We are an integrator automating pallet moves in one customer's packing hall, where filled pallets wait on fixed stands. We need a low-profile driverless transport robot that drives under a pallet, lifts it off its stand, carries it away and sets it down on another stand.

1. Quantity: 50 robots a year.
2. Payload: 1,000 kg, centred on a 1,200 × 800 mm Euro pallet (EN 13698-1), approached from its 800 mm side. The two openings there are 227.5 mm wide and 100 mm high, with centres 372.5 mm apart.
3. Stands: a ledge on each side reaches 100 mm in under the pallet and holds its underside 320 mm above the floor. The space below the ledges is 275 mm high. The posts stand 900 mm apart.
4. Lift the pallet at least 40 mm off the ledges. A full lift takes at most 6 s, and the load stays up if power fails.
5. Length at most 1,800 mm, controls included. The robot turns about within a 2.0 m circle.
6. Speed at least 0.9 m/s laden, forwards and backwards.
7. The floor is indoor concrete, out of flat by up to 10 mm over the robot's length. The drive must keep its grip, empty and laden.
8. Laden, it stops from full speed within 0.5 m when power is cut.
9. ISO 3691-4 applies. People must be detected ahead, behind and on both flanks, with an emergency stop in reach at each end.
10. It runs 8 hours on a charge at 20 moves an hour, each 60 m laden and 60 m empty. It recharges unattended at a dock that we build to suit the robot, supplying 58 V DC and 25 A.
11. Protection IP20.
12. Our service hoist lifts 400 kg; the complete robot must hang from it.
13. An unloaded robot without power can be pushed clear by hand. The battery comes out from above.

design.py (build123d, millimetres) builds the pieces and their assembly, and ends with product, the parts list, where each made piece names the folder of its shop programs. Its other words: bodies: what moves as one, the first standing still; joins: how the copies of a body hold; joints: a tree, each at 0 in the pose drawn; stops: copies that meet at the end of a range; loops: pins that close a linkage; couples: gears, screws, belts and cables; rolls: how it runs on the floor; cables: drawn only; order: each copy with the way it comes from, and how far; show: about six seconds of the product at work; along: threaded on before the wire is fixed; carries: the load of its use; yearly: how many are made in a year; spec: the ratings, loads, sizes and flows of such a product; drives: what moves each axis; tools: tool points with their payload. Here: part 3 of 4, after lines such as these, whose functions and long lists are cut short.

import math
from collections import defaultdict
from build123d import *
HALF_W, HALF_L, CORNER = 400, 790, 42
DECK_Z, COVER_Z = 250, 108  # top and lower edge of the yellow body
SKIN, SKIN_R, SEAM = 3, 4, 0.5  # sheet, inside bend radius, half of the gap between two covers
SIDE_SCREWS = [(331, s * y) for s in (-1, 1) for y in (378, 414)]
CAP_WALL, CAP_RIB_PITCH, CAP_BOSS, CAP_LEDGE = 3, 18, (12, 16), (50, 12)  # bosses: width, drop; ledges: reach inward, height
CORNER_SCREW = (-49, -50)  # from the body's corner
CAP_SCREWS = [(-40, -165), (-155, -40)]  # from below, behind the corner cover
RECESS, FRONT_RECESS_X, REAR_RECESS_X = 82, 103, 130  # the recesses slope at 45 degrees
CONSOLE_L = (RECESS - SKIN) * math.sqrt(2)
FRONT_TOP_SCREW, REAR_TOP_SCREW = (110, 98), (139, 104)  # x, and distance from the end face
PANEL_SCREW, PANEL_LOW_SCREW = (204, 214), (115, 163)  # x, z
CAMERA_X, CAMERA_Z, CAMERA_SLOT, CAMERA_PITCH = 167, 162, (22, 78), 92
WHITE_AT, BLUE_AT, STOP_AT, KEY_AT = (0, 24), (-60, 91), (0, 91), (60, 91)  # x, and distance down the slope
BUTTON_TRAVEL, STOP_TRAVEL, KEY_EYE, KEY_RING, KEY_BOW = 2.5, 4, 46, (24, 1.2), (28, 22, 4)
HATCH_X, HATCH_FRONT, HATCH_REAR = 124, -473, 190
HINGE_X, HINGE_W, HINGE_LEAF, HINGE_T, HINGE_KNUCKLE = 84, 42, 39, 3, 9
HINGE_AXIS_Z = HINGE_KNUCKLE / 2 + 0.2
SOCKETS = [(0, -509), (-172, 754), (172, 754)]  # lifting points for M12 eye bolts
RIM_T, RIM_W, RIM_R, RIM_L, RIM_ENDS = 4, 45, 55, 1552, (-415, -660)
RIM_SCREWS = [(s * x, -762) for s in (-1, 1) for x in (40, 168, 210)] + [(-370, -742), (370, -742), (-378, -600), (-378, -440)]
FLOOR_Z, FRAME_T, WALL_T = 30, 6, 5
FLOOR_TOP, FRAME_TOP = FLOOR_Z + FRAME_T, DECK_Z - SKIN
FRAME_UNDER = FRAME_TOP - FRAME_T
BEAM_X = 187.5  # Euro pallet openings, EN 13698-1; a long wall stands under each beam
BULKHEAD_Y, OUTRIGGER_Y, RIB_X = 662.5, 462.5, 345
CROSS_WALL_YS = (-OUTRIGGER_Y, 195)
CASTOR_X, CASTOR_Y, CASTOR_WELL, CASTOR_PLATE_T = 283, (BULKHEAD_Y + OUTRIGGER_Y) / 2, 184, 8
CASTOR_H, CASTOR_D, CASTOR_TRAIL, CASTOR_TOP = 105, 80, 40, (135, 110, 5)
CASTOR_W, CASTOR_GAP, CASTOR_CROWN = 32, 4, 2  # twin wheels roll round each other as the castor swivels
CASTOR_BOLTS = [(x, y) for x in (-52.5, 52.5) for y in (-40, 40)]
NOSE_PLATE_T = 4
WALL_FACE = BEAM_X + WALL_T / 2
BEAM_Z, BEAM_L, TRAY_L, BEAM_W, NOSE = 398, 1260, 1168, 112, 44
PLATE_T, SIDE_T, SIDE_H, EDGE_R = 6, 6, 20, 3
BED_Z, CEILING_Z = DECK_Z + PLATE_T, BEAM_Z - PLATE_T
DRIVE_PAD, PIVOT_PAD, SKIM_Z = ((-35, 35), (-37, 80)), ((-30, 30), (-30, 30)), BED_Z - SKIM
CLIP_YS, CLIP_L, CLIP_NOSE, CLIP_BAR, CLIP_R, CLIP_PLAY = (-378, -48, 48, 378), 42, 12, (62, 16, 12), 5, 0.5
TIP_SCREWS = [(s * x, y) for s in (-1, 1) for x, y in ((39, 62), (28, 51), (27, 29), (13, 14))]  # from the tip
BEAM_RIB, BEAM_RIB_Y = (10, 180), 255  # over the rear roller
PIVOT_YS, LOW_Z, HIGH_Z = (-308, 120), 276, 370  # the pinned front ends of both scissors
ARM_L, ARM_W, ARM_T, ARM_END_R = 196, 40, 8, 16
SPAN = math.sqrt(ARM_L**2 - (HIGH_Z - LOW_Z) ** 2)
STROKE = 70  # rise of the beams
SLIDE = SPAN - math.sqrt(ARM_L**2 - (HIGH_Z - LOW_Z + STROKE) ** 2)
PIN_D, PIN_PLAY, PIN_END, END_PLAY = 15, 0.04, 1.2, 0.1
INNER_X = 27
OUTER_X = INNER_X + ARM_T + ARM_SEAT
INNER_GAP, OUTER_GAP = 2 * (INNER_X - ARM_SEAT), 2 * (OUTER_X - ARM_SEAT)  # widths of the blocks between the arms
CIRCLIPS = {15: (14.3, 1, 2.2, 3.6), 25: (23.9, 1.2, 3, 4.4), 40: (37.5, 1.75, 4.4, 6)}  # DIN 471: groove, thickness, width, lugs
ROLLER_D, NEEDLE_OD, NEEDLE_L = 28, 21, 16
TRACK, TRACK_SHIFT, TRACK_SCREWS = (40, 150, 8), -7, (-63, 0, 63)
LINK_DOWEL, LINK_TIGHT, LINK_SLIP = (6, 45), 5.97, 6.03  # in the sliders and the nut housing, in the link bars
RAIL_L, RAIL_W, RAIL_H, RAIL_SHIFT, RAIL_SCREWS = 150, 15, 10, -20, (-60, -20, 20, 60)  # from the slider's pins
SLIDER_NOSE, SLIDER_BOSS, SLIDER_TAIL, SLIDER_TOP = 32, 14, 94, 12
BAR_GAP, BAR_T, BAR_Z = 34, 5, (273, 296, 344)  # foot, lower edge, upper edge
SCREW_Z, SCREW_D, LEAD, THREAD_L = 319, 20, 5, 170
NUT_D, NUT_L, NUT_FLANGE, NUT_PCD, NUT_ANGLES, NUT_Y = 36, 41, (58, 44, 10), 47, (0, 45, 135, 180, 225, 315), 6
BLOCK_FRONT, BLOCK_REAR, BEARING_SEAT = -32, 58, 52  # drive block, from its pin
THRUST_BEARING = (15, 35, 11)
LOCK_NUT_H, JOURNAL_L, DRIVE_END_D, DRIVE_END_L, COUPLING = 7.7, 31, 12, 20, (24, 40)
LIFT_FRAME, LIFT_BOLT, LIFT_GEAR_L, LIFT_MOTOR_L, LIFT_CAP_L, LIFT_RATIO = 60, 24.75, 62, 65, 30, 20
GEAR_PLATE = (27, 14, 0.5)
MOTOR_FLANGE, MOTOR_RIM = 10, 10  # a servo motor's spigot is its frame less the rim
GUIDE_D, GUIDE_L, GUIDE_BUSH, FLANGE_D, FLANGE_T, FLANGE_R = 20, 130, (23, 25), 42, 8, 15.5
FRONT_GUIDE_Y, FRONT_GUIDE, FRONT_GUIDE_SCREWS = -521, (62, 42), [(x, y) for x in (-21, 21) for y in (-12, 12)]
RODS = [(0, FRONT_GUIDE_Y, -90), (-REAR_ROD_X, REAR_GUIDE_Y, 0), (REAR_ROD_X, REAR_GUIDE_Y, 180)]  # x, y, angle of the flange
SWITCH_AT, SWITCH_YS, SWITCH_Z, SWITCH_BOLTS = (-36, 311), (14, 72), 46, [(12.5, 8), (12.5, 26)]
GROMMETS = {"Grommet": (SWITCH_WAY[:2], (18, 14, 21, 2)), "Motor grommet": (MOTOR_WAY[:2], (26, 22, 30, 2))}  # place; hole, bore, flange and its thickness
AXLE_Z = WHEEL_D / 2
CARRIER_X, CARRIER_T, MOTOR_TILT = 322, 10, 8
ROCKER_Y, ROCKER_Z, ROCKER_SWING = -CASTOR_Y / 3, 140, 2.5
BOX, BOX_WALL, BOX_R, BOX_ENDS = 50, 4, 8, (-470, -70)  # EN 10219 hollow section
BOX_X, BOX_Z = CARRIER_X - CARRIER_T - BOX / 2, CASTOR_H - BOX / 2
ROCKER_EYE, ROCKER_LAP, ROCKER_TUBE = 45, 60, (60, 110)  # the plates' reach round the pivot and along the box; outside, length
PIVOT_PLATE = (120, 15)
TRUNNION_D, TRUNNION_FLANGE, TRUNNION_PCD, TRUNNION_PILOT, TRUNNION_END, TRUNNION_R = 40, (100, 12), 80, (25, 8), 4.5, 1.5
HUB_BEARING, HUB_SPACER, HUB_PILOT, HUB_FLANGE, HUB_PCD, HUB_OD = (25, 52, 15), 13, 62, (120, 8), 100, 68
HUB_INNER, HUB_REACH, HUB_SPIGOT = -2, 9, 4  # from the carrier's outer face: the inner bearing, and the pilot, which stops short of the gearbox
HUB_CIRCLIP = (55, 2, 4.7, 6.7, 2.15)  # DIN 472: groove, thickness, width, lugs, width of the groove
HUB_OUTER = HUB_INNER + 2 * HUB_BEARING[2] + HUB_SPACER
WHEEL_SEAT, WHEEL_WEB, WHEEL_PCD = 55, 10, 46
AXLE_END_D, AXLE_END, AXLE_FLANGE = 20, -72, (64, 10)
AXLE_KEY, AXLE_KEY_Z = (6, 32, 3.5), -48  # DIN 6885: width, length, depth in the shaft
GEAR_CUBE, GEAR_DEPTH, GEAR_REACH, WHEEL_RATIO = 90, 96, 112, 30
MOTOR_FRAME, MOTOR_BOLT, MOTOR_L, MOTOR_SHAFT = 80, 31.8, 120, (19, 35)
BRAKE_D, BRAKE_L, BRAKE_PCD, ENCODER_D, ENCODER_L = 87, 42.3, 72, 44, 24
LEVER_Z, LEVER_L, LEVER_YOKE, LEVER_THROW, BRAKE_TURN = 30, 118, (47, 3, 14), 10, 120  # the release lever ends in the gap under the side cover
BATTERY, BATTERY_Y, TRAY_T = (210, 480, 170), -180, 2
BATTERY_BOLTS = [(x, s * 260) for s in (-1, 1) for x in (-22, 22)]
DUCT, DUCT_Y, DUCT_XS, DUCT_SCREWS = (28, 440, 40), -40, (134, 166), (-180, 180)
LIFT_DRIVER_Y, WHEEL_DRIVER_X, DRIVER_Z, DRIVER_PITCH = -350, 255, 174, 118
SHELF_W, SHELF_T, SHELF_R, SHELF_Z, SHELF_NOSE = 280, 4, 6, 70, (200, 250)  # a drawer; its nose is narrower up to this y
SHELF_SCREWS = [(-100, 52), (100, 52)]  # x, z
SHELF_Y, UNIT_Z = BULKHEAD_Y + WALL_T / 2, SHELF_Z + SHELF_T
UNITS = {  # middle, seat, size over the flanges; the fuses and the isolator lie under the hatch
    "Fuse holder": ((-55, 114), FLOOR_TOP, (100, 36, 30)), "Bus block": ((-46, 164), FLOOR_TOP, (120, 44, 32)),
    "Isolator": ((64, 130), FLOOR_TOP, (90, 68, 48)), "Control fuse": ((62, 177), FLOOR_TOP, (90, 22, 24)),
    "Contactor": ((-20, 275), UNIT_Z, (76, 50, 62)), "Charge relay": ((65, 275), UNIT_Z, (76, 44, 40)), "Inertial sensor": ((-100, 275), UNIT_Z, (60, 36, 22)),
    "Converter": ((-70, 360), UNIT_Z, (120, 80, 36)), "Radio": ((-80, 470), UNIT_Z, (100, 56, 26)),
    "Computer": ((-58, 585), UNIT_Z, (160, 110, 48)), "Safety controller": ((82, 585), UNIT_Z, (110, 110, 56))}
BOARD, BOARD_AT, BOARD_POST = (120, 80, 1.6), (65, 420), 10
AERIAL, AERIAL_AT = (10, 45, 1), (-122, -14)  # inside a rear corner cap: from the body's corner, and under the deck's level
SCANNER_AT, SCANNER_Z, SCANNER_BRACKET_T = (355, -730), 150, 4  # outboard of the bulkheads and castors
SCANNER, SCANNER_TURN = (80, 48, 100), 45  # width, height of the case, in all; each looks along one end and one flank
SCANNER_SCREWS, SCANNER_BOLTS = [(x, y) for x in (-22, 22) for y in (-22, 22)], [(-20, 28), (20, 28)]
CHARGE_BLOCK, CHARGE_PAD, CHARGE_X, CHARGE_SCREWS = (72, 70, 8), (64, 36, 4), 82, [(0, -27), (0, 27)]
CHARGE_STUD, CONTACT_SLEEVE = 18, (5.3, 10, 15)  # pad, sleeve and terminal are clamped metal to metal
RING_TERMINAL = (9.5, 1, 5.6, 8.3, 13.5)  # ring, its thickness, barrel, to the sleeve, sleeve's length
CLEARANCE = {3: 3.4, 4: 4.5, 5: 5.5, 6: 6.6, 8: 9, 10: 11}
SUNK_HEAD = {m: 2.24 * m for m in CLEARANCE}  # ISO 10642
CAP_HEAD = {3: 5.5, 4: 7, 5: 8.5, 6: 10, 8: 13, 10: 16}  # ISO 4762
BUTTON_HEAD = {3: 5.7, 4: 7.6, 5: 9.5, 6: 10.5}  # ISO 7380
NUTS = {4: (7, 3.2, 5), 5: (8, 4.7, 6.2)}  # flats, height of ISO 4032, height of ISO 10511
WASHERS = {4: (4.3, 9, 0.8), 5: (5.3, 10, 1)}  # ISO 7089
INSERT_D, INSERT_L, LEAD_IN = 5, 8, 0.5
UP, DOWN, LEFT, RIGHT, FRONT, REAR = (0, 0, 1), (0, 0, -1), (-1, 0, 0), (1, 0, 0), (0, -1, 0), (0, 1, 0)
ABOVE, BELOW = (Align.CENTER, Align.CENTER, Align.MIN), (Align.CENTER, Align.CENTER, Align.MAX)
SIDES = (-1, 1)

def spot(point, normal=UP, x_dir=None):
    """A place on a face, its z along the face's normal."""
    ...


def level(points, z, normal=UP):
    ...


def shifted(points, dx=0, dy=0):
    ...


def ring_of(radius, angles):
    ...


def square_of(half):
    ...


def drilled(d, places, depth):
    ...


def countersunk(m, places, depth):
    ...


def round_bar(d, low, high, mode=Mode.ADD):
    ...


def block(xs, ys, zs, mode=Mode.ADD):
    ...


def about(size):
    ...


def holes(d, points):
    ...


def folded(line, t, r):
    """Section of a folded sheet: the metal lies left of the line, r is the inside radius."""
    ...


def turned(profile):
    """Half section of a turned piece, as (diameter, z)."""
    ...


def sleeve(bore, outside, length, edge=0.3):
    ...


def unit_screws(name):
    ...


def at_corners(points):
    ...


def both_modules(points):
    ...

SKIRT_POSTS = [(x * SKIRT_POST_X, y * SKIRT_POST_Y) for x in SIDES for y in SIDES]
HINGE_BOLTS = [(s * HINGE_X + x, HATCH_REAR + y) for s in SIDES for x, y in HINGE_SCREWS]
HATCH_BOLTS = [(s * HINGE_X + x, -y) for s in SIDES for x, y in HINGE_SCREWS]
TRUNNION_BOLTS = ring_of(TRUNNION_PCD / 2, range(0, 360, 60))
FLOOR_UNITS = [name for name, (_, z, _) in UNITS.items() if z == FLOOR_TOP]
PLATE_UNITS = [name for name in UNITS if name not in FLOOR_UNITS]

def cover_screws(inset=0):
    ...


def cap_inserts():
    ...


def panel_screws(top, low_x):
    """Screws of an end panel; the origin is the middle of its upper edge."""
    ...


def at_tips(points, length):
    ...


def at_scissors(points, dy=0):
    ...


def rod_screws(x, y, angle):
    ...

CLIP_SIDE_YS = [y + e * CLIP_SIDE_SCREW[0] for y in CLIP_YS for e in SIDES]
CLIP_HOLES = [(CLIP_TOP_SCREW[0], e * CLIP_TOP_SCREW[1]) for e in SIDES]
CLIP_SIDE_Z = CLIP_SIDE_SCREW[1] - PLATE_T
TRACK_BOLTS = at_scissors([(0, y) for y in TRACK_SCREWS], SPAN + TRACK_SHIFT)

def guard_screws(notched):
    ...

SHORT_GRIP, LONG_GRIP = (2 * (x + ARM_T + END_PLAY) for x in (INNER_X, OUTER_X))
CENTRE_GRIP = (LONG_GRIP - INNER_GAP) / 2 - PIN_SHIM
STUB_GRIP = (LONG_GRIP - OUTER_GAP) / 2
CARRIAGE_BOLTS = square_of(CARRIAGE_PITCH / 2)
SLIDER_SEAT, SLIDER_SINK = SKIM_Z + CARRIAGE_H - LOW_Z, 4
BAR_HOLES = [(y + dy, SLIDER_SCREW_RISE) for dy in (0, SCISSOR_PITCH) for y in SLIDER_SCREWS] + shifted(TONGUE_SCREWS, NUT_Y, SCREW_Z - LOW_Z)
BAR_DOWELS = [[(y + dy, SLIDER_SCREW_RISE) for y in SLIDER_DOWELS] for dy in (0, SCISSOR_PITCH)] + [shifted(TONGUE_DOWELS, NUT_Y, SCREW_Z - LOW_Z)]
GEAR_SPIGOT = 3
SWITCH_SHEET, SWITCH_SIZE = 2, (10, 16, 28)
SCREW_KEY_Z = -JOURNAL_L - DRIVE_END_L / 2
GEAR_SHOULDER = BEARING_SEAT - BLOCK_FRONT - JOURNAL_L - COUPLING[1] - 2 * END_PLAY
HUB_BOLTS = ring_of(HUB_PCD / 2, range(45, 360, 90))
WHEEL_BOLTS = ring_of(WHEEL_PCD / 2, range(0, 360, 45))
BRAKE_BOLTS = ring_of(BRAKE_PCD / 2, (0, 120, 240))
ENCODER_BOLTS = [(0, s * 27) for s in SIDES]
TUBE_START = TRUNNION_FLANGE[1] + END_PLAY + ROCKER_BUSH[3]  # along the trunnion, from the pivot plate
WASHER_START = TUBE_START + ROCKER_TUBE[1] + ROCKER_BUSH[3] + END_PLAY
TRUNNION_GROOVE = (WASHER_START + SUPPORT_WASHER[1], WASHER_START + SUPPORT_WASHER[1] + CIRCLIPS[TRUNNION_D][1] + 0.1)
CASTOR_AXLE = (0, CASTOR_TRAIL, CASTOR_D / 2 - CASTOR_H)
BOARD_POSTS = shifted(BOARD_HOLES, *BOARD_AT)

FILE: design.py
def make_aerial():
    with BuildPart() as aerial:
        with BuildSketch():
            RectangleRounded(*AERIAL[:2], 1)
        extrude(amount=AERIAL[2])
    return aerial.part


def make_standoff(m, length, stud, flats):
    with BuildPart() as post:
        with BuildSketch():
            RegularPolygon(flats / 2, 6, major_radius=False)
        extrude(amount=length)
        round_bar(m, -stud, 0)
        drilled(m, [spot((0, 0, length))], 2 * m)
    return post.part


SCANNER_BACK = -BULKHEAD_Y - WALL_T / 2 - SCANNER_AT[1]
SCANNER_PLUG = (-18, SCANNER[0] / 2 + 6, -25)
SCANNER_HOLES = [tuple(Vector(p).rotate(Axis.Z, SCANNER_TURN))[:2] for p in SCANNER_SCREWS]


def make_scanner_bracket():
    with BuildPart() as bracket:
        t, half = SCANNER_BRACKET_T, SCANNER[0] / 2 - 1
        extrude(Plane.YZ * folded([(0, 0), (SCANNER_BACK, 0), (SCANNER_BACK, 42)], t, t), amount=half, both=True)
        round_bar(2 * half, 0, t)
        drilled(CLEARANCE[5], level(SCANNER_HOLES, t), t)
        drilled(CLEARANCE[5], [spot((x, SCANNER_BACK, z), REAR) for x, z in SCANNER_BOLTS], t)
    return bracket.part


def make_scanner():
    """Hangs upside down, its optics in the gap under the covers; it looks along -y."""
    with BuildPart() as scanner:
        width, case, height = SCANNER
        with BuildSketch():
            Circle(width / 2)
            Rectangle(width, width / 2, align=(Align.CENTER, Align.MIN))
        extrude(amount=-case)
        revolve(turned([(0, -case), (74, -case), (62, 10 - height), (72, 10 - height), (72, 4 - height), (66, -height), (0, -height)]), Axis.Z)
        with Locations(spot(SCANNER_PLUG, FRONT)):
            Cylinder(7, 8, align=ABOVE)
        drilled(5, level(SCANNER_SCREWS, 0), 9)
    return scanner.part


CAMERA, CAMERA_FACE = (26, 102, 24), NOSE_PLATE_T + 1
CAMERA_LENSES = [(0, y) for y in (-26, -10, 4, 25)]


def make_camera():
    with BuildPart() as camera:
        with BuildSketch():
            RectangleRounded(*CAMERA[:2], 6)
        extrude(amount=-CAMERA[2])
        with BuildSketch():
            RectangleRounded(CAMERA_SLOT[0] - 1, CAMERA_SLOT[1] - 1, 7.5)
        extrude(amount=CAMERA_FACE)
        drilled(3, level([(0, s * CAMERA_PITCH / 2) for s in SIDES], 0), 8)
        with Locations(*level(CAMERA_LENSES, CAMERA_FACE)):
            Cylinder(5, 1.2, align=ABOVE)
    return camera.part


def make_camera_window():
    with BuildPart() as glass:
        with BuildSketch(Plane.XY.offset(CAMERA_FACE)):
            RectangleRounded(CAMERA_SLOT[0] - 1, CAMERA_SLOT[1] - 1, 7.5)
            holes(10, CAMERA_LENSES)
        extrude(amount=1)
    return glass.part


def make_charge_block():
    with BuildPart() as insulator:
        with BuildSketch():
            RectangleRounded(*CHARGE_BLOCK[:2], 6)
            holes(CLEARANCE[4], CHARGE_SCREWS)
            holes(CLEARANCE[5], [(CHARGE_STUD, 0)])
            holes(CONTACT_SLEEVE[1] + 0.2, [(-CHARGE_STUD, 0)])
        extrude(amount=CHARGE_BLOCK[2])
    return insulator.part


def make_charge_contact():
    with BuildPart() as pad:
        with BuildSketch():
            RectangleRounded(*CHARGE_PAD[:2], 5)
        extrude(amount=CHARGE_PAD[2])
        countersunk(5, level([(s * CHARGE_STUD, 0) for s in SIDES], CHARGE_PAD[2]), CHARGE_PAD[2])
    return pad.part


def make_ring_terminal():
    with BuildPart() as terminal:
        ring, t, barrel, neck, _ = RING_TERMINAL
        with BuildSketch():
            Circle(ring / 2)
            Rectangle(neck, 0.85 * barrel, align=(Align.MIN, Align.CENTER))
            holes(5.3, [(0, 0)])
        extrude(amount=t)
        with Locations(spot((neck - 0.8, 0, barrel / 2), RIGHT)):
            add(sleeve(barrel - 2 * t, barrel, 6.2, 0.1))
    return terminal.part


def make_terminal_sleeve():
    with BuildPart() as cover:
        *_, barrel, neck, length = RING_TERMINAL
        with Locations(spot((neck, 0, barrel / 2), RIGHT)):
            add(sleeve(barrel + 0.06, 6.7, length, 0.1))
    return cover.part


BARREL, BLOCK_DEPTH = 14, 47


def operator_bezel(height, pocket):
    """The front of a 22 mm control, with its threaded barrel."""
    with BuildPart() as bezel:
        round_bar(29.5, 0, height)
        fillet(bezel.edges().group_by(Axis.Z)[-1], 1.8)
        round_bar(22, -BARREL, 0)
        round_bar(pocket, 2, height, Mode.SUBTRACT)
    return bezel.part


def make_button_bezel():
    return operator_bezel(11, 22.6)


def make_button_lens():
    with BuildPart() as lens:
        round_bar(22.5, 2 + BUTTON_TRAVEL, 12)
        fillet(lens.edges().group_by(Axis.Z)[-1], 1)
    return lens.part


def make_stop_collar():
    return operator_bezel(16, 18.1)


def make_stop_head():
    with BuildPart() as head:
        round_bar(40, 28, 44)
        fillet(head.edges().group_by(Axis.Z)[-1], 7)
        fillet(head.edges().group_by(Axis.Z)[0], 1.5)
        round_bar(18, 2 + STOP_TRAVEL, 28)
        with BuildSketch(Plane.XY.offset(44)):  # grooves that show the way to twist it free
            for angle in (0, 120, 240):
                SlotArc(CenterArc((0, 0), 8, angle, 80), 1.5)
        extrude(amount=-0.6, mode=Mode.SUBTRACT)
    return head.part


def make_key_bezel():
    return operator_bezel(14, 22.6)


def make_key():
    with BuildPart() as key:
        round_bar(22.5, 2, 23)
        chamfer(key.edges().group_by(Axis.Z)[-1], 1)
        block(about(2), about(8), (23, 32))
        with Locations((0, 0, KEY_EYE)):
            add(key_bow())
    return key.part


def key_bow():
    """The origin is in its eye."""
    with BuildPart() as bow:
        with BuildSketch(Plane.YZ):
            with Locations((0, -5)):
                RectangleRounded(*KEY_BOW[:2], 8)
            holes(5, [(0, 0)])
        extrude(amount=KEY_BOW[2] / 2, both=True)
    return bow.part


def make_spare_key():
    with BuildPart() as key:
        add(key_bow())
        block(about(2), about(8), (-40, -14))
    return key.part


def make_key_ring():
    with BuildPart() as ring:
        Torus(KEY_RING[0] / 2, KEY_RING[1] / 2)
    return ring.part


def make_control_nut():
    with BuildPart() as nut:
        with BuildSketch(Plane.XY.offset(-SKIN)):
            Circle(14)
            holes(2, ring_of(14, range(0, 360, 45)))
            holes(22, [(0, 0)])
        extrude(amount=-5)
    return nut.part


def make_contact_block():
    with BuildPart() as contacts:
        with BuildSketch(Plane.XY.offset(4 - BARREL)):
            RectangleRounded(30, 34, 2)
        extrude(amount=-10)
        round_bar(22, -BARREL, 0, Mode.SUBTRACT)
        with Locations((0, 0, -BLOCK_DEPTH)), GridLocations(10, 1, 2, 1):
            Box(9.7, 36, BLOCK_DEPTH - BARREL - 6, align=ABOVE)
    return contacts.part


# ================================================================ fasteners
def screw_size(name):
    kind, _, size = name.split()
    return kind, *map(int, size[1:].split("x"))


def make_screw(name):
    """ISO 10642, ISO 4762 or ISO 7380, by its name."""
    kind, m, length = screw_size(name)
    shank = [(0, -length), (0.8 * m, -length), (m, 0.1 * m - length)]
    head, top = {"Countersunk": ([(m, (m - SUNK_HEAD[m]) / 2), (SUNK_HEAD[m], 0)], 0),
                 "Cap": ([(m, 0), (CAP_HEAD[m], 0), (CAP_HEAD[m], 0.9 * m), (CAP_HEAD[m] - 0.2 * m, m)], m),
                 "Button": ([(m, 0), (BUTTON_HEAD.get(m, 0), 0), (BUTTON_HEAD.get(m, 0), 0.1 * m), (1.45 * m, 0.38 * m), (0.9 * m, 0.55 * m)], 0.55 * m)}[kind]
    with BuildPart() as screw:
        revolve(turned([*shank, *head, (0, top)]), Axis.Z)
        with BuildSketch(Plane.XY.offset(top)):
            RegularPolygon((0.4 if kind == "Cap" else 0.31) * m, 6, major_radius=False)
        extrude(amount=-0.42 * m, mode=Mode.SUBTRACT)
    return screw.part


def make_nut(m, flats, height):
    with BuildPart() as nut:
        with BuildSketch():
            RegularPolygon(flats / 2, 6, major_radius=False)
            holes(m, [(0, 0)])
        extrude(amount=height)
    return nut.part


def make_locking_nut(m):
    """ISO 10511."""
    with BuildPart() as nut:
        flats, steel, height = NUTS[m]
        add(make_nut(m, flats, steel))
        revolve(turned([(m, steel), (0.94 * flats, steel), (0.8 * flats, height), (m, height)]), Axis.Z)
    return nut.part


def make_insert():
    with BuildPart() as insert:
        round_bar(INSERT_D, -INSERT_L, 0)
        round_bar(4, -INSERT_L, 0, Mode.SUBTRACT)
    return insert.part


def make_dowel(d, length):
    with BuildPart() as dowel:
        round_bar(d, 0, length)
        chamfer(dowel.edges().filter_by(GeomType.CIRCLE), 0.1 * d)
    return dowel.part


# ================================================================ assembly
# Every screw that has no locking nut is set with medium thread locker.
PLACES, BODIES = defaultdict(list), defaultdict(list)
JOINS, JOINTS, LOOPS, COUPLES, STOPS, DRIVES, TOOLS, TYRES = ([] for _ in range(8))
HANDS = {-1: "left", 1: "right"}
HALF_TURN = Rot(0, 0, 180)


def xyz(vector):
    return [round(v, 4) + 0 for v in Vector(vector)]


def toward(way, travel):
    return Vector(way).normalized() * travel


def axis_of(place):
    return place.z_axis.direction


class Bench:
    """A sub-assembly and the steps that build it. A piece is (name, place) or (name, place, body)."""

    def __init__(self, name, body="chassis"):
        self.name, self.body, self.steps = name, body, []

    def step(self, copies, moves, **how):
        if len(moves) == 1:
            how |= {"from": xyz(Vector(moves[0]).normalized()), "travel": round(Vector(moves[0]).length, 1)}
        elif moves:
            how["path"] = [xyz(move) for move in moves]
        self.steps.append({"put": list(copies), **how})

    def put(self, pieces, *moves, **how):
        """Puts pieces in together; the moves lead from their place outward."""
        copies = []
        for name, place, *body in pieces:
            PLACES[name].append(place)
            copies.append(f"{name}-{len(PLACES[name])}")
            BODIES[body[0] if body else self.body].append(copies[-1])
        self.step(copies, moves, **how)
        return copies

    def one(self, name, place, *moves, body=None, **how):
        return self.put([(name, place, body or self.body)], *moves, **how)[0]

    def many(self, name, places, *moves, body=None):
        return self.put([(name, place, body or self.body) for place in places], *moves)

    def axially(self, name, places, travel, body=None, then=()):
        """Each piece comes in along its own z axis."""
        ways = defaultdict(list)
        for place in places:
            ways[tuple(xyz(axis_of(place)))].append(place)
        return [copy for way, alike in ways.items() for copy in self.many(name, alike, toward(way, travel), *then, body=body)]

    def screw(self, name, places, body=None, then=()):
        return self.axially(name, places, screw_size(name)[2] + 8, body, then)

    def mount(self, bench, *moves):
        self.steps.append({"group": bench.name, "steps": bench.steps})
        self.step(["@" + bench.name], moves)


def within(place, spots):
    return [place * each for each in spots]


def join(kind, copies, others):
    JOINS.extend([copy, other, kind] for copy in copies for other in others)


def joint(name, kind, on, at, axis, **more):
    JOINTS.append({"name": name, "type": kind, "on": on, "moves": more.pop("moves", name), "at": xyz(at), "axis": xyz(axis), **more})


def across(y, z=FLOOR_TOP, x=0, half=WALL_T / 2):
    """A plate that stands across the robot."""
    return spot((x, y + half, z), FRONT, RIGHT)


def lengthwise(x, y, z):
    """A plate of the rocker, by its middle."""
    return spot((x - CARRIER_T / 2, y, z), RIGHT, REAR)


def trunnion_place(s):
    return spot((s * (WALL_FACE + PIVOT_PLATE[1]), ROCKER_Y, ROCKER_Z), (s, 0, 0), UP)


NOSE_Y = HALF_L - SKIN - NOSE_PLATE_T
CAMERA_PLACES = [spot((s * CAMERA_X, -NOSE_Y, CAMERA_Z), FRONT, RIGHT) for s in SIDES]


def build_frame(robot):
    """MIG-welded in a fixture, located by its tabs; gives the front outriggers."""
    floor = robot.many("Floor plate", [Pos(0, 0, FLOOR_Z)])
    lift = toward(UP, 260)
    walls = robot.many("Long wall", [spot((s * BEAM_X - WALL_T / 2, 0, FLOOR_TOP), RIGHT, REAR) for s in SIDES], lift)
    ribs = robot.many("Cross wall", [across(y) for y in CROSS_WALL_YS], lift)
    bulkheads = robot.many("Bulkhead", [across(s * BULKHEAD_Y) for s in SIDES], lift)
    ribs += bulkheads
    join("weld", ribs, walls)
    jaws = {}
    for s, wall in zip(SIDES, walls):
        turn = Rot(0, 0, 90 - 90 * s)
        jaws[s] = robot.one("Front outrigger", turn * across(-s * OUTRIGGER_Y), lift)
        outrigger = robot.one("Outrigger", turn * across(s * OUTRIGGER_Y), lift)
        plate = robot.one("Castor plate", turn * Pos(CASTOR_X, s * CASTOR_Y, CASTOR_H), lift)
        pivot = robot.one("Pivot plate", trunnion_place(s) * Pos(0, 0, -PIVOT_PLATE[1]), lift)
        join("weld", [jaws[s], outrigger, plate, pivot], [wall])
        join("weld", [plate], [outrigger, bulkheads[1]])
        ribs += [jaws[s], outrigger, pivot]
    top = Bench("top frame")
    frame = top.many("Top frame", [Pos(0, 0, FRAME_UNDER)])
    join("weld", top.many("Lifting socket", level(SOCKETS, FRAME_UNDER), toward(DOWN, 30)), frame)
    join("weld", top.axially("Camera plate", CAMERA_PLACES, 30), frame)
    join("weld", top.axially("Rear tab", [spot((s * PANEL_SCREW[0], HALF_L - SKIN - FRAME_T, PANEL_SCREW[1]), REAR, LEFT) for s in SIDES], 30), frame)
    robot.mount(top, lift)
    join("weld", walls + ribs, floor + frame)
    for name, (at, _) in GROMMETS.items():
        join("snap", robot.many(name, level(both_modules([at]), FRAME_UNDER), toward(UP, 20)), frame)
    for s in SIDES:
        place, out = Rot(0, 0, 90 + 90 * s) * Pos(0, 0, FLOOR_TOP), (0, 400 * s, 0)
        robot.one("Rim", place, out)
        robot.screw("Button screw M5x10", within(place, level(RIM_SCREWS, RIM_T)), then=[out])
    return jaws

def build_castors(robot):
    for s in SIDES:
        for e, end, base in zip(SIDES, ("front", "rear"), (f"{HANDS[s]} rocker", "chassis")):
            name, place = f"{end} {HANDS[s]} castor", Pos(s * CASTOR_X, e * CASTOR_Y, CASTOR_H)
            twins = [("Castor wheel", place * spot(CASTOR_AXLE, RIGHT) * Pos(0, 0, k * (CASTOR_W + CASTOR_GAP) / 2), f"{name} {HANDS[k]} wheel") for k in SIDES]
            wheels = robot.put([("Castor top", place, base), ("Castor fork", place, name), *twins], toward(DOWN, 130))[2:]
            robot.screw("Cap screw M8x14", within(place, level(CASTOR_BOLTS, -CASTOR_TOP[2], DOWN)), base)
            joint(name, "hinge", base, place.position, UP)
            for (_, axle, body), wheel in zip(twins, wheels):
                joint(body, "hinge", name, axle.position, RIGHT)
                TYRES.append([body, wheel])


MOTOR_LINE = Vector(0, math.cos(math.radians(MOTOR_TILT)), math.sin(math.radians(MOTOR_TILT)))
MOTOR_UP = Vector(RIGHT).cross(MOTOR_LINE)


def wheel_motor_place(s):
    return spot(Vector(s * (CARRIER_X - CARRIER_T - GEAR_DEPTH / 2), 0, AXLE_Z) + MOTOR_LINE * GEAR_REACH, -MOTOR_LINE, MOTOR_UP)


def brake_place(s):
    return wheel_motor_place(s) * spot((0, 0, -MOTOR_L), DOWN, RIGHT) * Rot(0, 0, s * BRAKE_TURN)


def build_rocker(unit, s):
    """The weldment, its tube bored after welding, and its bushes; gives the two pieces that meet the stops."""
    out, tube_place = Vector(s, 0, 0), trunnion_place(s) * Pos(0, 0, TUBE_START)
    plates = unit.many("Carrier", [lengthwise(s * (CARRIER_X - CARRIER_T / 2), 0, AXLE_Z)])
    box = unit.one("Rocker box", Pos(s * BOX_X, 0, BOX_Z), -out * 40)
    plates += unit.many("Rocker cheek", [lengthwise(s * (BOX_X - BOX / 2 - CARRIER_T / 2), ROCKER_Y, ROCKER_Z)], -out * 40)
    tube = unit.one("Rocker tube", tube_place, out * 130)
    seat = unit.one("Castor seat", Pos(s * CASTOR_X, -CASTOR_Y, CASTOR_H), toward(UP, 40))
    join("weld", plates, [box, tube])
    join("weld", [seat], [box])
    join("press", unit.axially("Rocker bush", within(tube_place, [spot((0, 0, 0), DOWN), Pos(0, 0, ROCKER_TUBE[1])]), 35), [tube])
    return seat, box


def build_drive(robot, s, jaws):
    """A wheel with its gearmotor on a rocker. With the covers, skirt posts and front castor off, one circlip frees it sideways."""
    rocker, wheel, rotor, lever = (f"{HANDS[s]} {part}" for part in ("rocker", "wheel", "wheel rotor", "brake lever"))
    out, pivot = Vector(s, 0, 0), trunnion_place(s)
    face = spot((s * CARRIER_X, 0, AXLE_Z), out, MOTOR_LINE)

    hub = Bench(f"{HANDS[s]} hub", rocker)
    hub.one("Hub", face)
    rings = []
    for z in (HUB_OUTER - HUB_BEARING[2], HUB_INNER):
        rings.append(hub.put([("Hub bearing outer ring", face * Pos(0, 0, z)), ("Hub bearing inner ring", face * Pos(0, 0, z), wheel)], -out * 60))
        if len(rings) == 1:
            hub.put([("Outer spacer", face * Pos(0, 0, z - HUB_SPACER)), ("Inner spacer", face * Pos(0, 0, z - HUB_SPACER), wheel)], -out * 60)
    hub.one("Hub circlip", face * Pos(0, 0, HUB_INNER - HUB_CIRCLIP[1]), -out * 20)
    axle = hub.many("Axle", [face], out * 130, body=wheel)
    join("press", [inner for _, inner in rings], axle)
    hub.one("Axle circlip", face * Pos(0, 0, HUB_INNER - CIRCLIPS[HUB_BEARING[0]][1]), -out * 80, body=wheel)
    join("press", [hub.one("Axle key", face * Pos(AXLE_END_D / 2 - AXLE_KEY[2], 0, AXLE_KEY_Z), MOTOR_LINE * 70, body=wheel)], axle)

    unit = Bench(f"{HANDS[s]} drive unit", rocker)
    stops = build_rocker(unit, s)
    unit.mount(hub, out * 130)
    seat, flange = face * Pos(0, 0, -CARRIER_T), wheel_motor_place(s)
    _, output, sun = unit.put([("Wheel gearbox", seat), ("Wheel gearbox output", seat, wheel), ("Wheel gearbox input", flange, rotor)], -out * 90)
    unit.screw("Cap screw M8x30", within(face, level(HUB_BOLTS, HUB_FLANGE[1])))
    motor = unit.put([("Wheel motor", flange), ("Wheel motor rotor", flange, rotor)], MOTOR_LINE * 90)
    unit.screw("Cap screw M6x20", within(flange, level(square_of(MOTOR_BOLT), -MOTOR_FLANGE, DOWN)))
    brake, encoder, keyed = brake_place(s), brake_place(s) * Pos(0, 0, BRAKE_L) * HALF_TURN, brake_place(s) * Rot(0, 0, -s * BRAKE_TURN)
    coil, _, handle = unit.put([("Brake", brake), ("Brake disc", keyed, rotor), ("Brake lever", brake, lever)], MOTOR_LINE * 80)
    unit.screw("Cap screw M4x50", within(brake, level(BRAKE_BOLTS, BRAKE_L)))
    unit.put([("Encoder", encoder), ("Encoder disc", keyed * Pos(0, 0, BRAKE_L), rotor)], MOTOR_LINE * 40)
    unit.screw("Cap screw M3x8", within(encoder, level(ENCODER_BOLTS, 2)))
    _, tyre = unit.put([("Wheel centre", face, wheel), ("Tyre", face, wheel)], out * 70)
    unit.screw("Cap screw M6x20", within(face, level(WHEEL_BOLTS, WHEEL_SEAT + WHEEL_WEB)), wheel)

    robot.one("Trunnion", pivot, out * 220)
    robot.screw("Cap screw M10x25", within(pivot, level(TRUNNION_BOLTS, TRUNNION_FLANGE[1])), then=[out * 190])
    robot.mount(unit, out * 220)
    robot.one("Support washer", pivot * Pos(0, 0, WASHER_START), out * 80)
    robot.one("Trunnion circlip", pivot * Pos(0, 0, TRUNNION_GROOVE[0]), out * 80)
    posts = [(x, y) for x, y in SKIRT_POSTS if x * s > 0]
    robot.many("Skirt post", level(posts, FLOOR_TOP), out * 40)
    robot.screw("Countersunk screw M6x16", level(posts, FLOOR_Z, DOWN))
    fulcrum = brake * spot((0, 0, LEVER_Z), FRONT)
    joint(rocker, "hinge", "chassis", (s * BOX_X, ROCKER_Y, ROCKER_Z), RIGHT, range=[-ROCKER_SWING, ROCKER_SWING], holds_by="load")  # it follows the floor
    joint(wheel, "hinge", rocker, face.position, RIGHT)
    joint(rotor, "hinge", rocker, flange.position, MOTOR_LINE)
    joint(lever, "hinge", rocker, fulcrum.position, axis_of(fulcrum), range=[0, LEVER_THROW], holds_by=[handle, coil])  # spring and over-centre cam inside the unit
    STOPS.extend({"joint": rocker, "at": e * ROCKER_SWING, "between": [stop, jaws]} for e, stop in zip(SIDES, stops))
    COUPLES.append({"follows": rotor, "drive": wheel, "ratio": WHEEL_RATIO, "between": [sun, output], "unit": True})
    DRIVES.append({"joint": wheel, "by": motor, "rated": 64, "peak": 150, "speed": 600, "brake": True})
    TYRES.append([wheel, tyre])


def lift_driver_place(s):
    return spot((s * WALL_FACE, LIFT_DRIVER_Y, DRIVER_Z), (s, 0, 0), (0, s, 0))


def wheel_driver_place(s):
    return spot((s * WHEEL_DRIVER_X, OUTRIGGER_Y - WALL_T / 2, DRIVER_Z), FRONT, RIGHT)


def unit_place(name):
    return Pos(*UNITS[name][0], UNITS[name][1])


def scanner_seat(s, e):
    return Pos(s * SCANNER_AT[0], -e * SCANNER_AT[1], SCANNER_Z) * Rot(0, 0, 90 + 90 * e)


def scanner_place(s, e):
    return scanner_seat(s, e) * Rot(0, 0, -s * e * SCANNER_TURN)


BOARD_Z = UNIT_Z + BOARD_POST
BATTERY_PLACE = Pos(0, BATTERY_Y, FLOOR_TOP + TRAY_T)


def build_electrics(robot):
    lift = toward(UP, 260)
    for s in SIDES:
        for place in (lift_driver_place(s), wheel_driver_place(s)):
            robot.one("Servo driver", place, axis_of(place) * 10, (220 * s, 0, 0))
            robot.screw("Button screw M4x8", within(place, level([(0, e * DRIVER_PITCH / 2) for e in SIDES], SKIN)), then=[(220 * s, 0, 0)])
        for x in reversed(DUCT_XS):
            robot.one("Cable duct", Pos(s * x, DUCT_Y, FLOOR_TOP), (-s * x, 0, 0), lift)
            robot.screw("Button screw M4x8", level([(s * x, DUCT_Y + y) for y in DUCT_SCREWS], FLOOR_TOP + 2), then=[toward(UP, 40), (-s * x, 0, 0), lift])
    for name in FLOOR_UNITS:
        place = unit_place(name)
        moves = [toward(UP, 90), toward(FRONT, 40), lift]
        knob = [("Isolator knob", place * Pos(0, 0, UNITS[name][2][2]), "isolator knob")] if name == "Isolator" else []
        parts = robot.put([(name, place), *knob], *moves)
        if knob:
            joint("isolator knob", "hinge", "chassis", knob[0][1].position, UP, range=[0, 90], holds_by=parts)
        robot.screw("Button screw M4x8", level(unit_screws(name), FLOOR_TOP + SKIN), then=moves)

    shelf = Bench("electronics")
    shelf.one("Electronics plate", Pos(0, SHELF_Y, SHELF_Z))
    shelf.put([(name, unit_place(name)) for name in PLATE_UNITS], toward(UP, 90))
    shelf.screw("Button screw M4x8", level([p for name in PLATE_UNITS for p in unit_screws(name)], UNIT_Z + SKIN))
    shelf.many("Board standoff", level(BOARD_POSTS, UNIT_Z), toward(UP, 90))
    shelf.one("IO board", Pos(*BOARD_AT, BOARD_Z), toward(UP, 90))
    shelf.screw("Cap screw M3x6", level(BOARD_POSTS, BOARD_Z + BOARD[2]))
    robot.mount(shelf, toward(REAR, 620))  # unplugged through the hatch and the bulkhead's window, it is drawn out behind the rear panel
    robot.screw("Button screw M6x12", [spot((x, SHELF_Y + SHELF_T, z), REAR) for x, z in SHELF_SCREWS])

    robot.one("Battery tray", Pos(0, BATTERY_Y, FLOOR_TOP), lift)
    robot.one("Battery", BATTERY_PLACE, lift)
    for end, turn in (("rear", Pos()), ("front", HALF_TURN)):
        clamp, place = Bench(f"{end} battery clamp"), BATTERY_PLACE * turn * Pos(0, BATTERY[1] / 2, 0)
        bracket = clamp.many("Battery clamp", [place])
        join("glue", clamp.many("Battery pad", [place], toward(DOWN, 20)), bracket)
        robot.mount(clamp, lift)
    robot.screw("Button screw M6x12", within(BATTERY_PLACE, level(BATTERY_BOLTS, SKIN)))

    for s, e in [(s, e) for s in SIDES for e in SIDES]:
        place, scanner = scanner_seat(s, e), Bench(f"{'front' if e < 0 else 'rear'} {HANDS[s]} scanner")
        scanner.one("Scanner", scanner_place(s, e))
        scanner.one("Scanner bracket", place, toward(UP, 30))
        scanner.screw("Button screw M5x10", within(place, level(SCANNER_HOLES, SCANNER_BRACKET_T)))
        robot.mount(scanner, (0, 150 * e, 0))
        robot.screw("Button screw M5x10", within(place, [spot((x, SCANNER_BACK - SCANNER_BRACKET_T, z), FRONT) for x, z in SCANNER_BOLTS]))
    for place in CAMERA_PLACES:
        robot.put([("Camera", place), ("Camera window", place)], toward(REAR, 20), (-place.position.X, 0, 0), lift)
        robot.screw("Countersunk screw M3x10", within(place, level([(0, e * CAMERA_PITCH / 2) for e in SIDES], NOSE_PLATE_T)))


def corners():
    """Each corner's place, its hand, and what turns a spot on the right-hand corner into one on it."""
    for turn in (Pos(), HALF_TURN):
        for s in SIDES:
            def handed(spots, s=s, turn=turn):
                return [turn * spot((s * (HALF_W + p.position.X), HALF_L + p.position.Y, DECK_Z + p.position.Z), (s * axis_of(p).X, axis_of(p).Y, axis_of(p).Z)) for p in spots]
            place = turn * Pos(s * HALF_W, HALF_L, DECK_Z)
            yield place, HANDS[s], handed, toward((math.copysign(1, place.position.X), math.copysign(1, place.position.Y), 0), 220)


def aerial_place(s):
    return spot((s * (HALF_W - CAP_WALL), HALF_L + AERIAL_AT[0], DECK_Z + AERIAL_AT[1]), (-s, 0, 0), UP)


def build_deck(robot):
    for k, (place, hand, handed, out) in enumerate(corners(), 1):
        cap = Bench(f"corner cap {k}")
        body = cap.many(f"Corner cap {hand}", [place])
        join("press", cap.axially("Insert", handed(cap_inserts()), 40), body)  # knurled and melted in
        if place.position.Y > 0:
            join("glue", cap.many("Aerial", [aerial_place(1 if place.position.X > 0 else -1)], toward(DOWN, 50)), body)
        robot.mount(cap, out)
        under = handed(level(CAP_SCREWS, FRAME_UNDER - DECK_Z - CAP_LEDGE[1], DOWN))
        robot.axially("Washer M4", under, 12, then=[out])
        robot.screw("Cap screw M4x18", [each * Pos(0, 0, WASHERS[4][2]) for each in under], then=[out])
    robot.one("Deck", Pos(0, 0, FRAME_TOP), toward(UP, 30))
    robot.screw("Countersunk screw M4x16", level(at_corners([CORNER_SCREW]), DECK_Z))


def console_place(e):
    """The sloping face of a recess, from its upper edge."""
    return Rot(0, 0, 90 + 90 * e) * spot((0, RECESS - HALF_L, FRAME_TOP), (0, -1, 1), RIGHT)


CONTROLS = {"white": ("White button", -1, WHITE_AT), "blue": ("Blue button", -1, BLUE_AT), "stop": ("Stop button", -1, STOP_AT), "key": ("Key switch", -1, KEY_AT),
            "rear stop": ("Stop button", 1, STOP_AT)}  # piece, end of the robot, place on the console
CHARGE_PLACES = [console_place(1) * Pos(s * CHARGE_X, -CONSOLE_L / 2, 0) * Rot(0, 0, 90 - 90 * s) for s in SIDES]
TERMINAL_PLACES = [console_place(1) * spot((s * (CHARGE_X - CHARGE_STUD), -CONSOLE_L / 2, CHARGE_BLOCK[2] - CONTACT_SLEEVE[2]), DOWN, FRONT) for s in SIDES]


def control_place(name):
    _, e, (x, down) = CONTROLS[name]
    return console_place(e) * Pos(x, -down, 0)


def fit_control(bench, control):
    piece, seat = CONTROLS[control][0], control_place(control)
    normal, body = axis_of(seat), "rear " * control.startswith("rear") + piece.lower()
    eye = seat.position + normal * KEY_EYE
    keys = [("Key ring", spot(eye + toward(DOWN, KEY_RING[0] / 2 + 1.7), FRONT), body), ("Spare key", Pos(eye + Vector(-KEY_BOW[2] - 0.5, 0, -3)) * Rot(-18, 0, 0), body)]
    bezel, head, *bunch = bench.put([(piece + " bezel", seat), (piece, seat, body), *keys * (control == "key")], normal * 70)
    kind, travel = {"Key switch": ("hinge", 90), "Stop button": ("slide", STOP_TRAVEL)}.get(piece, ("slide", BUTTON_TRAVEL))
    joint(body, kind, "chassis", seat.position + normal * 8, -normal, range=[0, travel], holds_by=[head, bezel])  # spring, detent or twist-release latch inside the unit
    join("linked", bunch[:1], [head, *bunch[1:]])
    bench.one("Control nut", seat, -normal * 40)
    join("clamp", [bench.one("Contact block", seat, -normal * 40)], [bezel])


def fit_charge_contact(bench, place, terminal):
    normal, top = axis_of(place), CHARGE_BLOCK[2]
    bench.one("Charge block", place, normal * 70)
    bench.screw("Cap screw M4x18", within(place, level(CHARGE_SCREWS, top)))
    bench.axially("Locking nut M4", within(place, level(CHARGE_SCREWS, -SKIN, DOWN)), 40)
    bench.one("Charge contact", place * Pos(0, 0, top), normal * 70)
    bench.screw("Countersunk screw M5x20", [place * Pos(CHARGE_STUD, 0, top + CHARGE_PAD[2])])
    bench.screw("Countersunk screw M5x30", [place * Pos(-CHARGE_STUD, 0, top + CHARGE_PAD[2])])
    bench.one("Contact sleeve", terminal * Pos(0, 0, -CONTACT_SLEEVE[2]), -normal * 40)
    bench.put([("Ring terminal", terminal), ("Terminal sleeve", terminal)], -normal * 40)
    backs = [place * spot((CHARGE_STUD, 0, 0), DOWN), terminal * Pos(0, 0, RING_TERMINAL[1])]
    bench.axially("Washer M5", backs, 40)
    bench.axially("Locking nut M5", [back * Pos(0, 0, WASHERS[5][2]) for back in backs], 40)


def build_covers(robot):
    for e, (name, console, recess_x, screws) in zip(SIDES, (("Front panel", "Console", FRONT_RECESS_X, panel_screws(FRONT_TOP_SCREW, PANEL_LOW_SCREW[0])),
                                                            ("Rear panel", "Rear console", REAR_RECESS_X, panel_screws(REAR_TOP_SCREW, PANEL_SCREW[0])))):
        turn, end, normal = Rot(0, 0, 90 + 90 * e), Bench(name.lower()), axis_of(console_place(e))
        place = turn * Pos(0, -HALF_L, DECK_Z)
        panel = end.many(name, [place])
        cheeks = end.many("Cheek", [turn * spot((s * (recess_x + SKIN / 2) - SKIN / 2, SKIN - HALF_L, FRAME_TOP), RIGHT, REAR) for s in SIDES], -normal * 130)
        join("weld", cheeks, panel + end.many(console, [console_place(e) * Pos(0, 0, -SKIN)], -normal * 130))  # the console's long edges are tacked to the panel too
        for control in CONTROLS:
            if CONTROLS[control][1] == e:
                fit_control(end, control)
        if e > 0:
            for block_place, terminal in zip(CHARGE_PLACES, TERMINAL_PLACES):
                fit_charge_contact(end, block_place, terminal)
        robot.mount(end, (0, 140 * e, 0))
        robot.screw("Countersunk screw M4x10", within(place, screws))
    for place, hand, handed, out in corners():
        robot.one(f"Corner cover {hand}", place, out)
        robot.screw("Countersunk screw M4x10", handed(cover_screws()))
    for s in SIDES:
        robot.one(f"Side cover {HANDS[s]}", Pos(s * HALF_W, 0, DECK_Z), (100 * s, 0, 0))
        robot.screw("Countersunk screw M4x10", level([(s * x, y) for x, y in SIDE_SCREWS], DECK_Z))

    hatch, hinges = Bench("battery hatch", "hatch"), level([(s * HINGE_X, HATCH_REAR) for s in SIDES], DECK_Z)
    lid = hatch.many("Hatch", [Pos(0, HATCH_REAR, FRAME_TOP)])
    for place in hinges:
        leaves = hatch.put([("Hinge fixed leaf", place, "chassis"), ("Hinge moving leaf", place * HALF_TURN)], toward(UP, 20))
    hatch.screw("Countersunk screw M4x12", level(shifted(HATCH_BOLTS, dy=HATCH_REAR), DECK_Z + HINGE_T))
    hatch.axially("Locking nut M4", level(shifted(HATCH_BOLTS, dy=HATCH_REAR), FRAME_TOP, DOWN), 15)
    join("glue", hatch.many("Pull tab", [Pos(0, HATCH_FRONT + SEAM, FRAME_TOP)], toward(FRONT, 50)), lid)
    robot.mount(hatch, toward(UP, 170))
    robot.screw("Countersunk screw M4x12", level(HINGE_BOLTS, DECK_Z + HINGE_T))
    joint("hatch", "hinge", "chassis", (HINGE_X, HATCH_REAR, DECK_Z + HINGE_AXIS_Z), LEFT, range=[0, 180], holds_by=leaves)  # friction in the knuckles


def fit_pin(bench, name, centre, grip, body, way=RIGHT):
    """A pin with one circlip on it goes in against way; the second circlip holds it."""
    pin, way = Bench(f"pin {sum(len(PLACES[n]) for n in ('Short pin', 'Long pin', 'Centre pin')) + 1}", body), Vector(way)
    pin.one(name, spot(centre, way))
    pin.axially("Pin circlip", [spot(centre + way * (grip / 2), way, UP)], 10)
    bench.mount(pin, way * (grip + 15))
    bench.axially("Pin circlip", [spot(centre - way * (grip / 2), -way, UP)], 10, body)


def fit_pivot(bench, centre, name, body):
    """Shims slide in on both sides of a block, and a pin goes through the arms, the shims and the block."""
    gap, grip = {"Long pin": (OUTER_GAP, LONG_GRIP), "Short pin": (INNER_GAP, SHORT_GRIP)}[name]
    bench.many("Shim ring", [spot(centre + Vector(s * gap / 2, 0, 0), (s, 0, 0)) for s in SIDES], toward(UP if centre.Z > SCREW_Z else DOWN, 40), body=body)
    fit_pin(bench, name, centre, grip, body)


def bushed_arm(name, label, body, s, x, middle, rise):
    arm, place = Bench(label, body), spot(middle + Vector(s * x, 0, 0), (s, 0, 0), (0, SPAN, rise * (HIGH_Z - LOW_Z)))
    plate = arm.many(name, [place])
    join("press", arm.axially("Arm bush", within(place, level([(k * ARM_L / 2, 0) for k in (-1, 0, 1)], 0, DOWN)), 15), plate)
    return arm


def build_scissor(linkage, side, x0, y0, end):
    inner, outer, roller = (f"{side} {end} {part}" for part in ("inner arms", "outer arms", "roller"))
    fixed_low, fixed_high, sliding, rolling = (Vector(x0, y0 + dy, z) for dy in (0, SPAN) for z in (LOW_Z, HIGH_Z))
    middle = (fixed_low + rolling) / 2
    stubs = [spot(sliding + Vector(s * OUTER_GAP / 2, 0, 0), (s, 0, 0), UP) for s in SIDES]
    linkage.axially("Shim ring", stubs, 20)
    for s in SIDES:
        cross = bushed_arm("Inner arm", f"{side} {end} cross {HANDS[s]}", inner, s, INNER_X, middle, 1)
        cross.axially("Shim ring", [spot(middle + Vector(s * (INNER_X + ARM_T), 0, 0), (s, 0, 0))], 10)
        cross.mount(bushed_arm("Outer arm", f"{side} {end} outer arm {HANDS[s]}", outer, s, OUTER_X, middle, -1), (20 * s, 0, 0))
        fit_pin(cross, "Centre pin", middle + Vector(s * (LONG_GRIP - CENTRE_GRIP) / 2, 0, 0), CENTRE_GRIP, inner, (s, 0, 0))
        linkage.mount(cross, (40 * s, 0, 0))
    linkage.axially("Pin circlip", [stub * Pos(0, 0, STUB_GRIP) for stub in stubs], 10)
    if end == "rear":
        linkage.one("Lower pivot", Pos(x0, y0, SKIM_Z), toward(DOWN, 50), body="chassis")
    fit_pivot(linkage, fixed_low, "Short pin", "chassis")
    wheel = Bench(roller + " with bearings", roller)
    tube = wheel.many("Roller", [spot(rolling - Vector(INNER_GAP / 2, 0, 0), RIGHT)])
    for s in SIDES:
        place = spot(rolling + Vector(s * (INNER_GAP / 2 - NEEDLE_L - LEAD_IN), 0, 0), (s, 0, 0))
        join("press", wheel.put([("Needle cup", place), ("Needle cage", place)], (25 * s, 0, 0))[:1], tube)
    linkage.mount(wheel, toward(UP, 50))
    fit_pivot(linkage, rolling, "Short pin", inner)
    linkage.one("Upper pivot", Pos(x0, y0, CEILING_Z), toward(UP, 50), body=f"{side} beam")
    fit_pivot(linkage, fixed_high, "Long pin", f"{side} beam")
    joint(inner, "hinge", "chassis", fixed_low, RIGHT)  # the loops swing the arms from 29 to 57 degrees
    joint(outer, "hinge", f"{side} beam", fixed_high, RIGHT)
    joint(roller, "hinge", inner, rolling, RIGHT)  # it rolls under its track
    LOOPS.append({"between": [inner, outer], "at": xyz(middle + Vector(OUTER_X, 0, 0)), "axis": RIGHT})
    LOOPS.append({"between": [outer, f"{side} carriage"], "at": xyz(sliding), "axis": RIGHT})


def on_screw(x0, y):
    return spot((x0, y, SCREW_Z), REAR, UP)


GEAR_FACE_Y, SHOULDER_Y = PIVOT_YS[0] + BLOCK_FRONT, PIVOT_YS[0] + BEARING_SEAT


def build_linkage(side, x0):
    """Sliders, nut, screw, gearmotor and both scissors of one lift."""
    carriage, screw, rotor = (f"{side} {part}" for part in ("carriage", "screw", "lift rotor"))
    linkage, nut_y = Bench(f"{side} linkage", carriage), PIVOT_YS[0] + SPAN + NUT_Y
    housing = linkage.one("Nut housing", Pos(x0, nut_y, SCREW_Z))
    shaft, nut = linkage.put([("Ball screw", on_screw(x0, SHOULDER_Y), screw), ("Ball nut", on_screw(x0, nut_y))], toward(FRONT, 70))
    linkage.screw("Cap screw M6x20", within(on_screw(x0, nut_y), level(ring_of(NUT_PCD / 2, NUT_ANGLES), -NUT_FLANGE[2], DOWN)))
    for s in SIDES:
        linkage.one("Link bar", spot((x0 + s * (BAR_GAP + BAR_T) / 2 - BAR_T / 2, PIVOT_YS[0] + SPAN, LOW_Z), RIGHT, REAR), (30 * s, 0, 0))
    sliders = []
    for y0, end in zip(PIVOT_YS, ("front", "rear")):
        slide, place = Bench(f"{side} {end} slide", carriage), Pos(x0, y0 + SPAN, LOW_Z)
        slide.put([("Rail", Pos(x0, y0 + SPAN + RAIL_SHIFT, SKIM_Z), "chassis"), ("Rail carriage", Pos(x0, y0 + SPAN, SKIM_Z))])
        saddle = Bench(f"{side} {end} saddle", carriage)
        sliders.append(saddle.one("Slider", place))
        join("press", saddle.axially("Stub pin", within(place, [spot((s * OUTER_GAP / 2, 0, 0), (s, 0, 0)) for s in SIDES]), 25), sliders[-1:])
        slide.mount(saddle, toward(UP, 30))
        slide.screw("Cap screw M3x16", within(place, level(CARRIAGE_BOLTS, SLIDER_TOP - SLIDER_SINK)))
        linkage.mount(slide, toward(DOWN, 50))
    for piece, points in zip((*sliders, housing), BAR_DOWELS):  # they put the nut on the screw's axis
        join("press", linkage.axially("Link dowel", [spot((x0 - LINK_DOWEL[1] / 2, PIVOT_YS[0] + SPAN + y, LOW_Z + z), RIGHT) for y, z in points], 55), [piece])
    linkage.screw("Button screw M6x16", [spot((x0 + s * (BAR_GAP / 2 + BAR_T), PIVOT_YS[0] + SPAN + y, LOW_Z + z), (s, 0, 0)) for s in SIDES for y, z in BAR_HOLES])

    head, ahead = Bench(f"{side} drive block"), toward(FRONT, 110)
    anchor = head.one("Drive block", Pos(x0, PIVOT_YS[0], SKIM_Z))
    for k in (1, 2):
        place = on_screw(x0, SHOULDER_Y - k * THRUST_BEARING[2])
        head.put([("Thrust bearing outer ring", place), ("Thrust bearing inner ring", place, screw)], ahead)
    linkage.mount(head, ahead)
    linkage.one("Lock nut", on_screw(x0, SHOULDER_Y - 2 * THRUST_BEARING[2] - LOCK_NUT_H), ahead, body=screw)
    key_x = DRIVE_END_D / 2 - 2.5
    join("press", [linkage.one("Screw key", on_screw(x0, SHOULDER_Y) * Pos(key_x, 0, SCREW_KEY_Z), toward(UP, 4), ahead, body=screw)], [shaft])
    linkage.one("Coupling", on_screw(x0, SHOULDER_Y - JOURNAL_L - END_PLAY - COUPLING[1]), ahead, body=screw)
    linkage.one("Thrust spacer", on_screw(x0, GEAR_FACE_Y + GEAR_SPIGOT), ahead, body="chassis")
    gear, face, flange = Bench(f"{side} lift gearbox"), on_screw(x0, GEAR_FACE_Y), on_screw(x0, GEAR_FACE_Y - LIFT_GEAR_L)
    plate = face * spot((0, -LIFT_FRAME / 2, -2 - GEAR_PLATE[1] / 2), FRONT, RIGHT)
    _, output, sun, _ = gear.put([("Lift gearbox", face), ("Lift gearbox output", face, screw), ("Lift gearbox input", face, rotor), ("Gearbox plate", plate)])
    join("press", [gear.one("Screw key", face * Pos(key_x, 0, GEAR_SHOULDER + 9.5), toward(UP, 40), body=screw)], [output])
    linkage.mount(gear, toward(FRONT, 50))
    motor = linkage.put([("Lift motor", flange, "chassis"), ("Lift motor rotor", flange, rotor)], toward(FRONT, 40))
    linkage.screw("Cap screw M5x80", within(flange, level(square_of(LIFT_BOLT), -MOTOR_FLANGE, DOWN)), "chassis")

    joint(f"{side} lift", "slide", "chassis", (x0, FRONT_GUIDE_Y, CEILING_Z - 20), UP, moves=f"{side} beam", range=[0, STROKE])
    joint(carriage, "slide", "chassis", (x0, PIVOT_YS[0] + SPAN, SKIM_Z + RAIL_H / 2), FRONT, range=[0, round(SLIDE, 2)])
    for y0, end in zip(PIVOT_YS, ("front", "rear")):
        build_scissor(linkage, side, x0, y0, end)
    joint(screw, "hinge", "chassis", (x0, SHOULDER_Y - THRUST_BEARING[2], SCREW_Z), REAR)
    joint(rotor, "hinge", "chassis", flange.position, REAR)
    COUPLES.append({"follows": screw, "drive": carriage, "ratio": 360 / LEAD, "between": [shaft, nut], "unit": True})
    COUPLES.append({"follows": rotor, "drive": screw, "ratio": LIFT_RATIO, "between": [sun, output], "unit": True})
    STOPS.append({"joint": f"{side} lift", "at": STROKE, "between": [sliders[0], anchor]})
    DRIVES.append({"joint": f"{side} lift", "by": motor, "rated": 8500, "peak": 15000, "speed": 13, "brake": True})
    return linkage


def fit_clips(bench, x0, z, inward, side_z):
    for s in SIDES:
        places = [spot((x0 + s * BEAM_W / 2, y, z), inward, (-s, 0, 0)) for y in CLIP_YS]
        bench.many("Edge clip", places, (30 * s, 0, 0))
        bench.many("Clip bar", places, toward(inward, 30))
        bench.screw("Countersunk screw M5x20", [p for place in places for p in within(place, level(CLIP_HOLES, 0, DOWN))])
        bench.screw("Countersunk screw M4x16", [spot((x0 + s * BEAM_W / 2, y, side_z), (s, 0, 0)) for y in CLIP_SIDE_YS])


def tips(x0, length, z):
    return [Pos(x0, 0, z) * turn * Pos(0, -length / 2, 0) for turn in (Pos(), HALF_TURN)]


def build_beam(side, x0):
    beam, hang = Bench(f"{side} top beam", f"{side} beam"), toward(DOWN, 40)
    top = Pos(x0, 0, BEAM_Z)
    plate = beam.many("Beam plate", [Pos(x0, 0, CEILING_Z)])
    join("weld", beam.many("Beam side", [spot((x0 + s * (BEAM_W / 2 - SIDE_T), 0, CEILING_Z), (s, 0, 0), (0, -s, 0)) for s in SIDES], hang), plate)
    join("weld", beam.many("Beam rib", level([(x0 + s * (BEAM_W / 2 - SIDE_T - BEAM_RIB[0] / 2), BEAM_RIB_Y) for s in SIDES], CEILING_Z), hang), plate)
    fit_clips(beam, x0, BEAM_Z, DOWN, CEILING_Z - CLIP_SIDE_Z)
    beam.many("Tip block", tips(x0, BEAM_L, CEILING_Z), hang)
    beam.many("Track", level(at_scissors([(x0, SPAN + TRACK_SHIFT)]), CEILING_Z - TRACK[2]), hang)
    flanges = beam.many("Rod flange", [Pos(x0 + x, y, CEILING_Z - FLANGE_T) * Rot(0, 0, angle) for x, y, angle in RODS], hang)
    beam.screw("Countersunk screw M5x12", within(top, level(at_tips(TIP_SCREWS, BEAM_L) + TRACK_BOLTS + [p for rod in RODS for p in rod_screws(*rod)], 0)))
    beam.many("Guide rod", level([(x0 + x, y) for x, y, _ in RODS], CEILING_Z - GUIDE_L), hang)
    beam.screw("Countersunk screw M6x16", within(top, level([rod[:2] for rod in RODS], 0)))
    tip, notched = tips(x0, BEAM_L, BEAM_Z)[0], side == "left"
    beam.one("Notched guard" if notched else "Nose guard", tip, toward(FRONT, 60))
    beam.screw("Countersunk screw M3x12", within(tip, guard_screws(notched)))
    TOOLS.append({"on": plate[0], "at": xyz(top.position), "payload_kg": 500})
    return beam, flanges[0]


def switch_place(x0, y):
    return Pos(x0 + SWITCH_AT[0] + SWITCH_SHEET, SWITCH_AT[1] + y, BED_Z + SWITCH_Z)
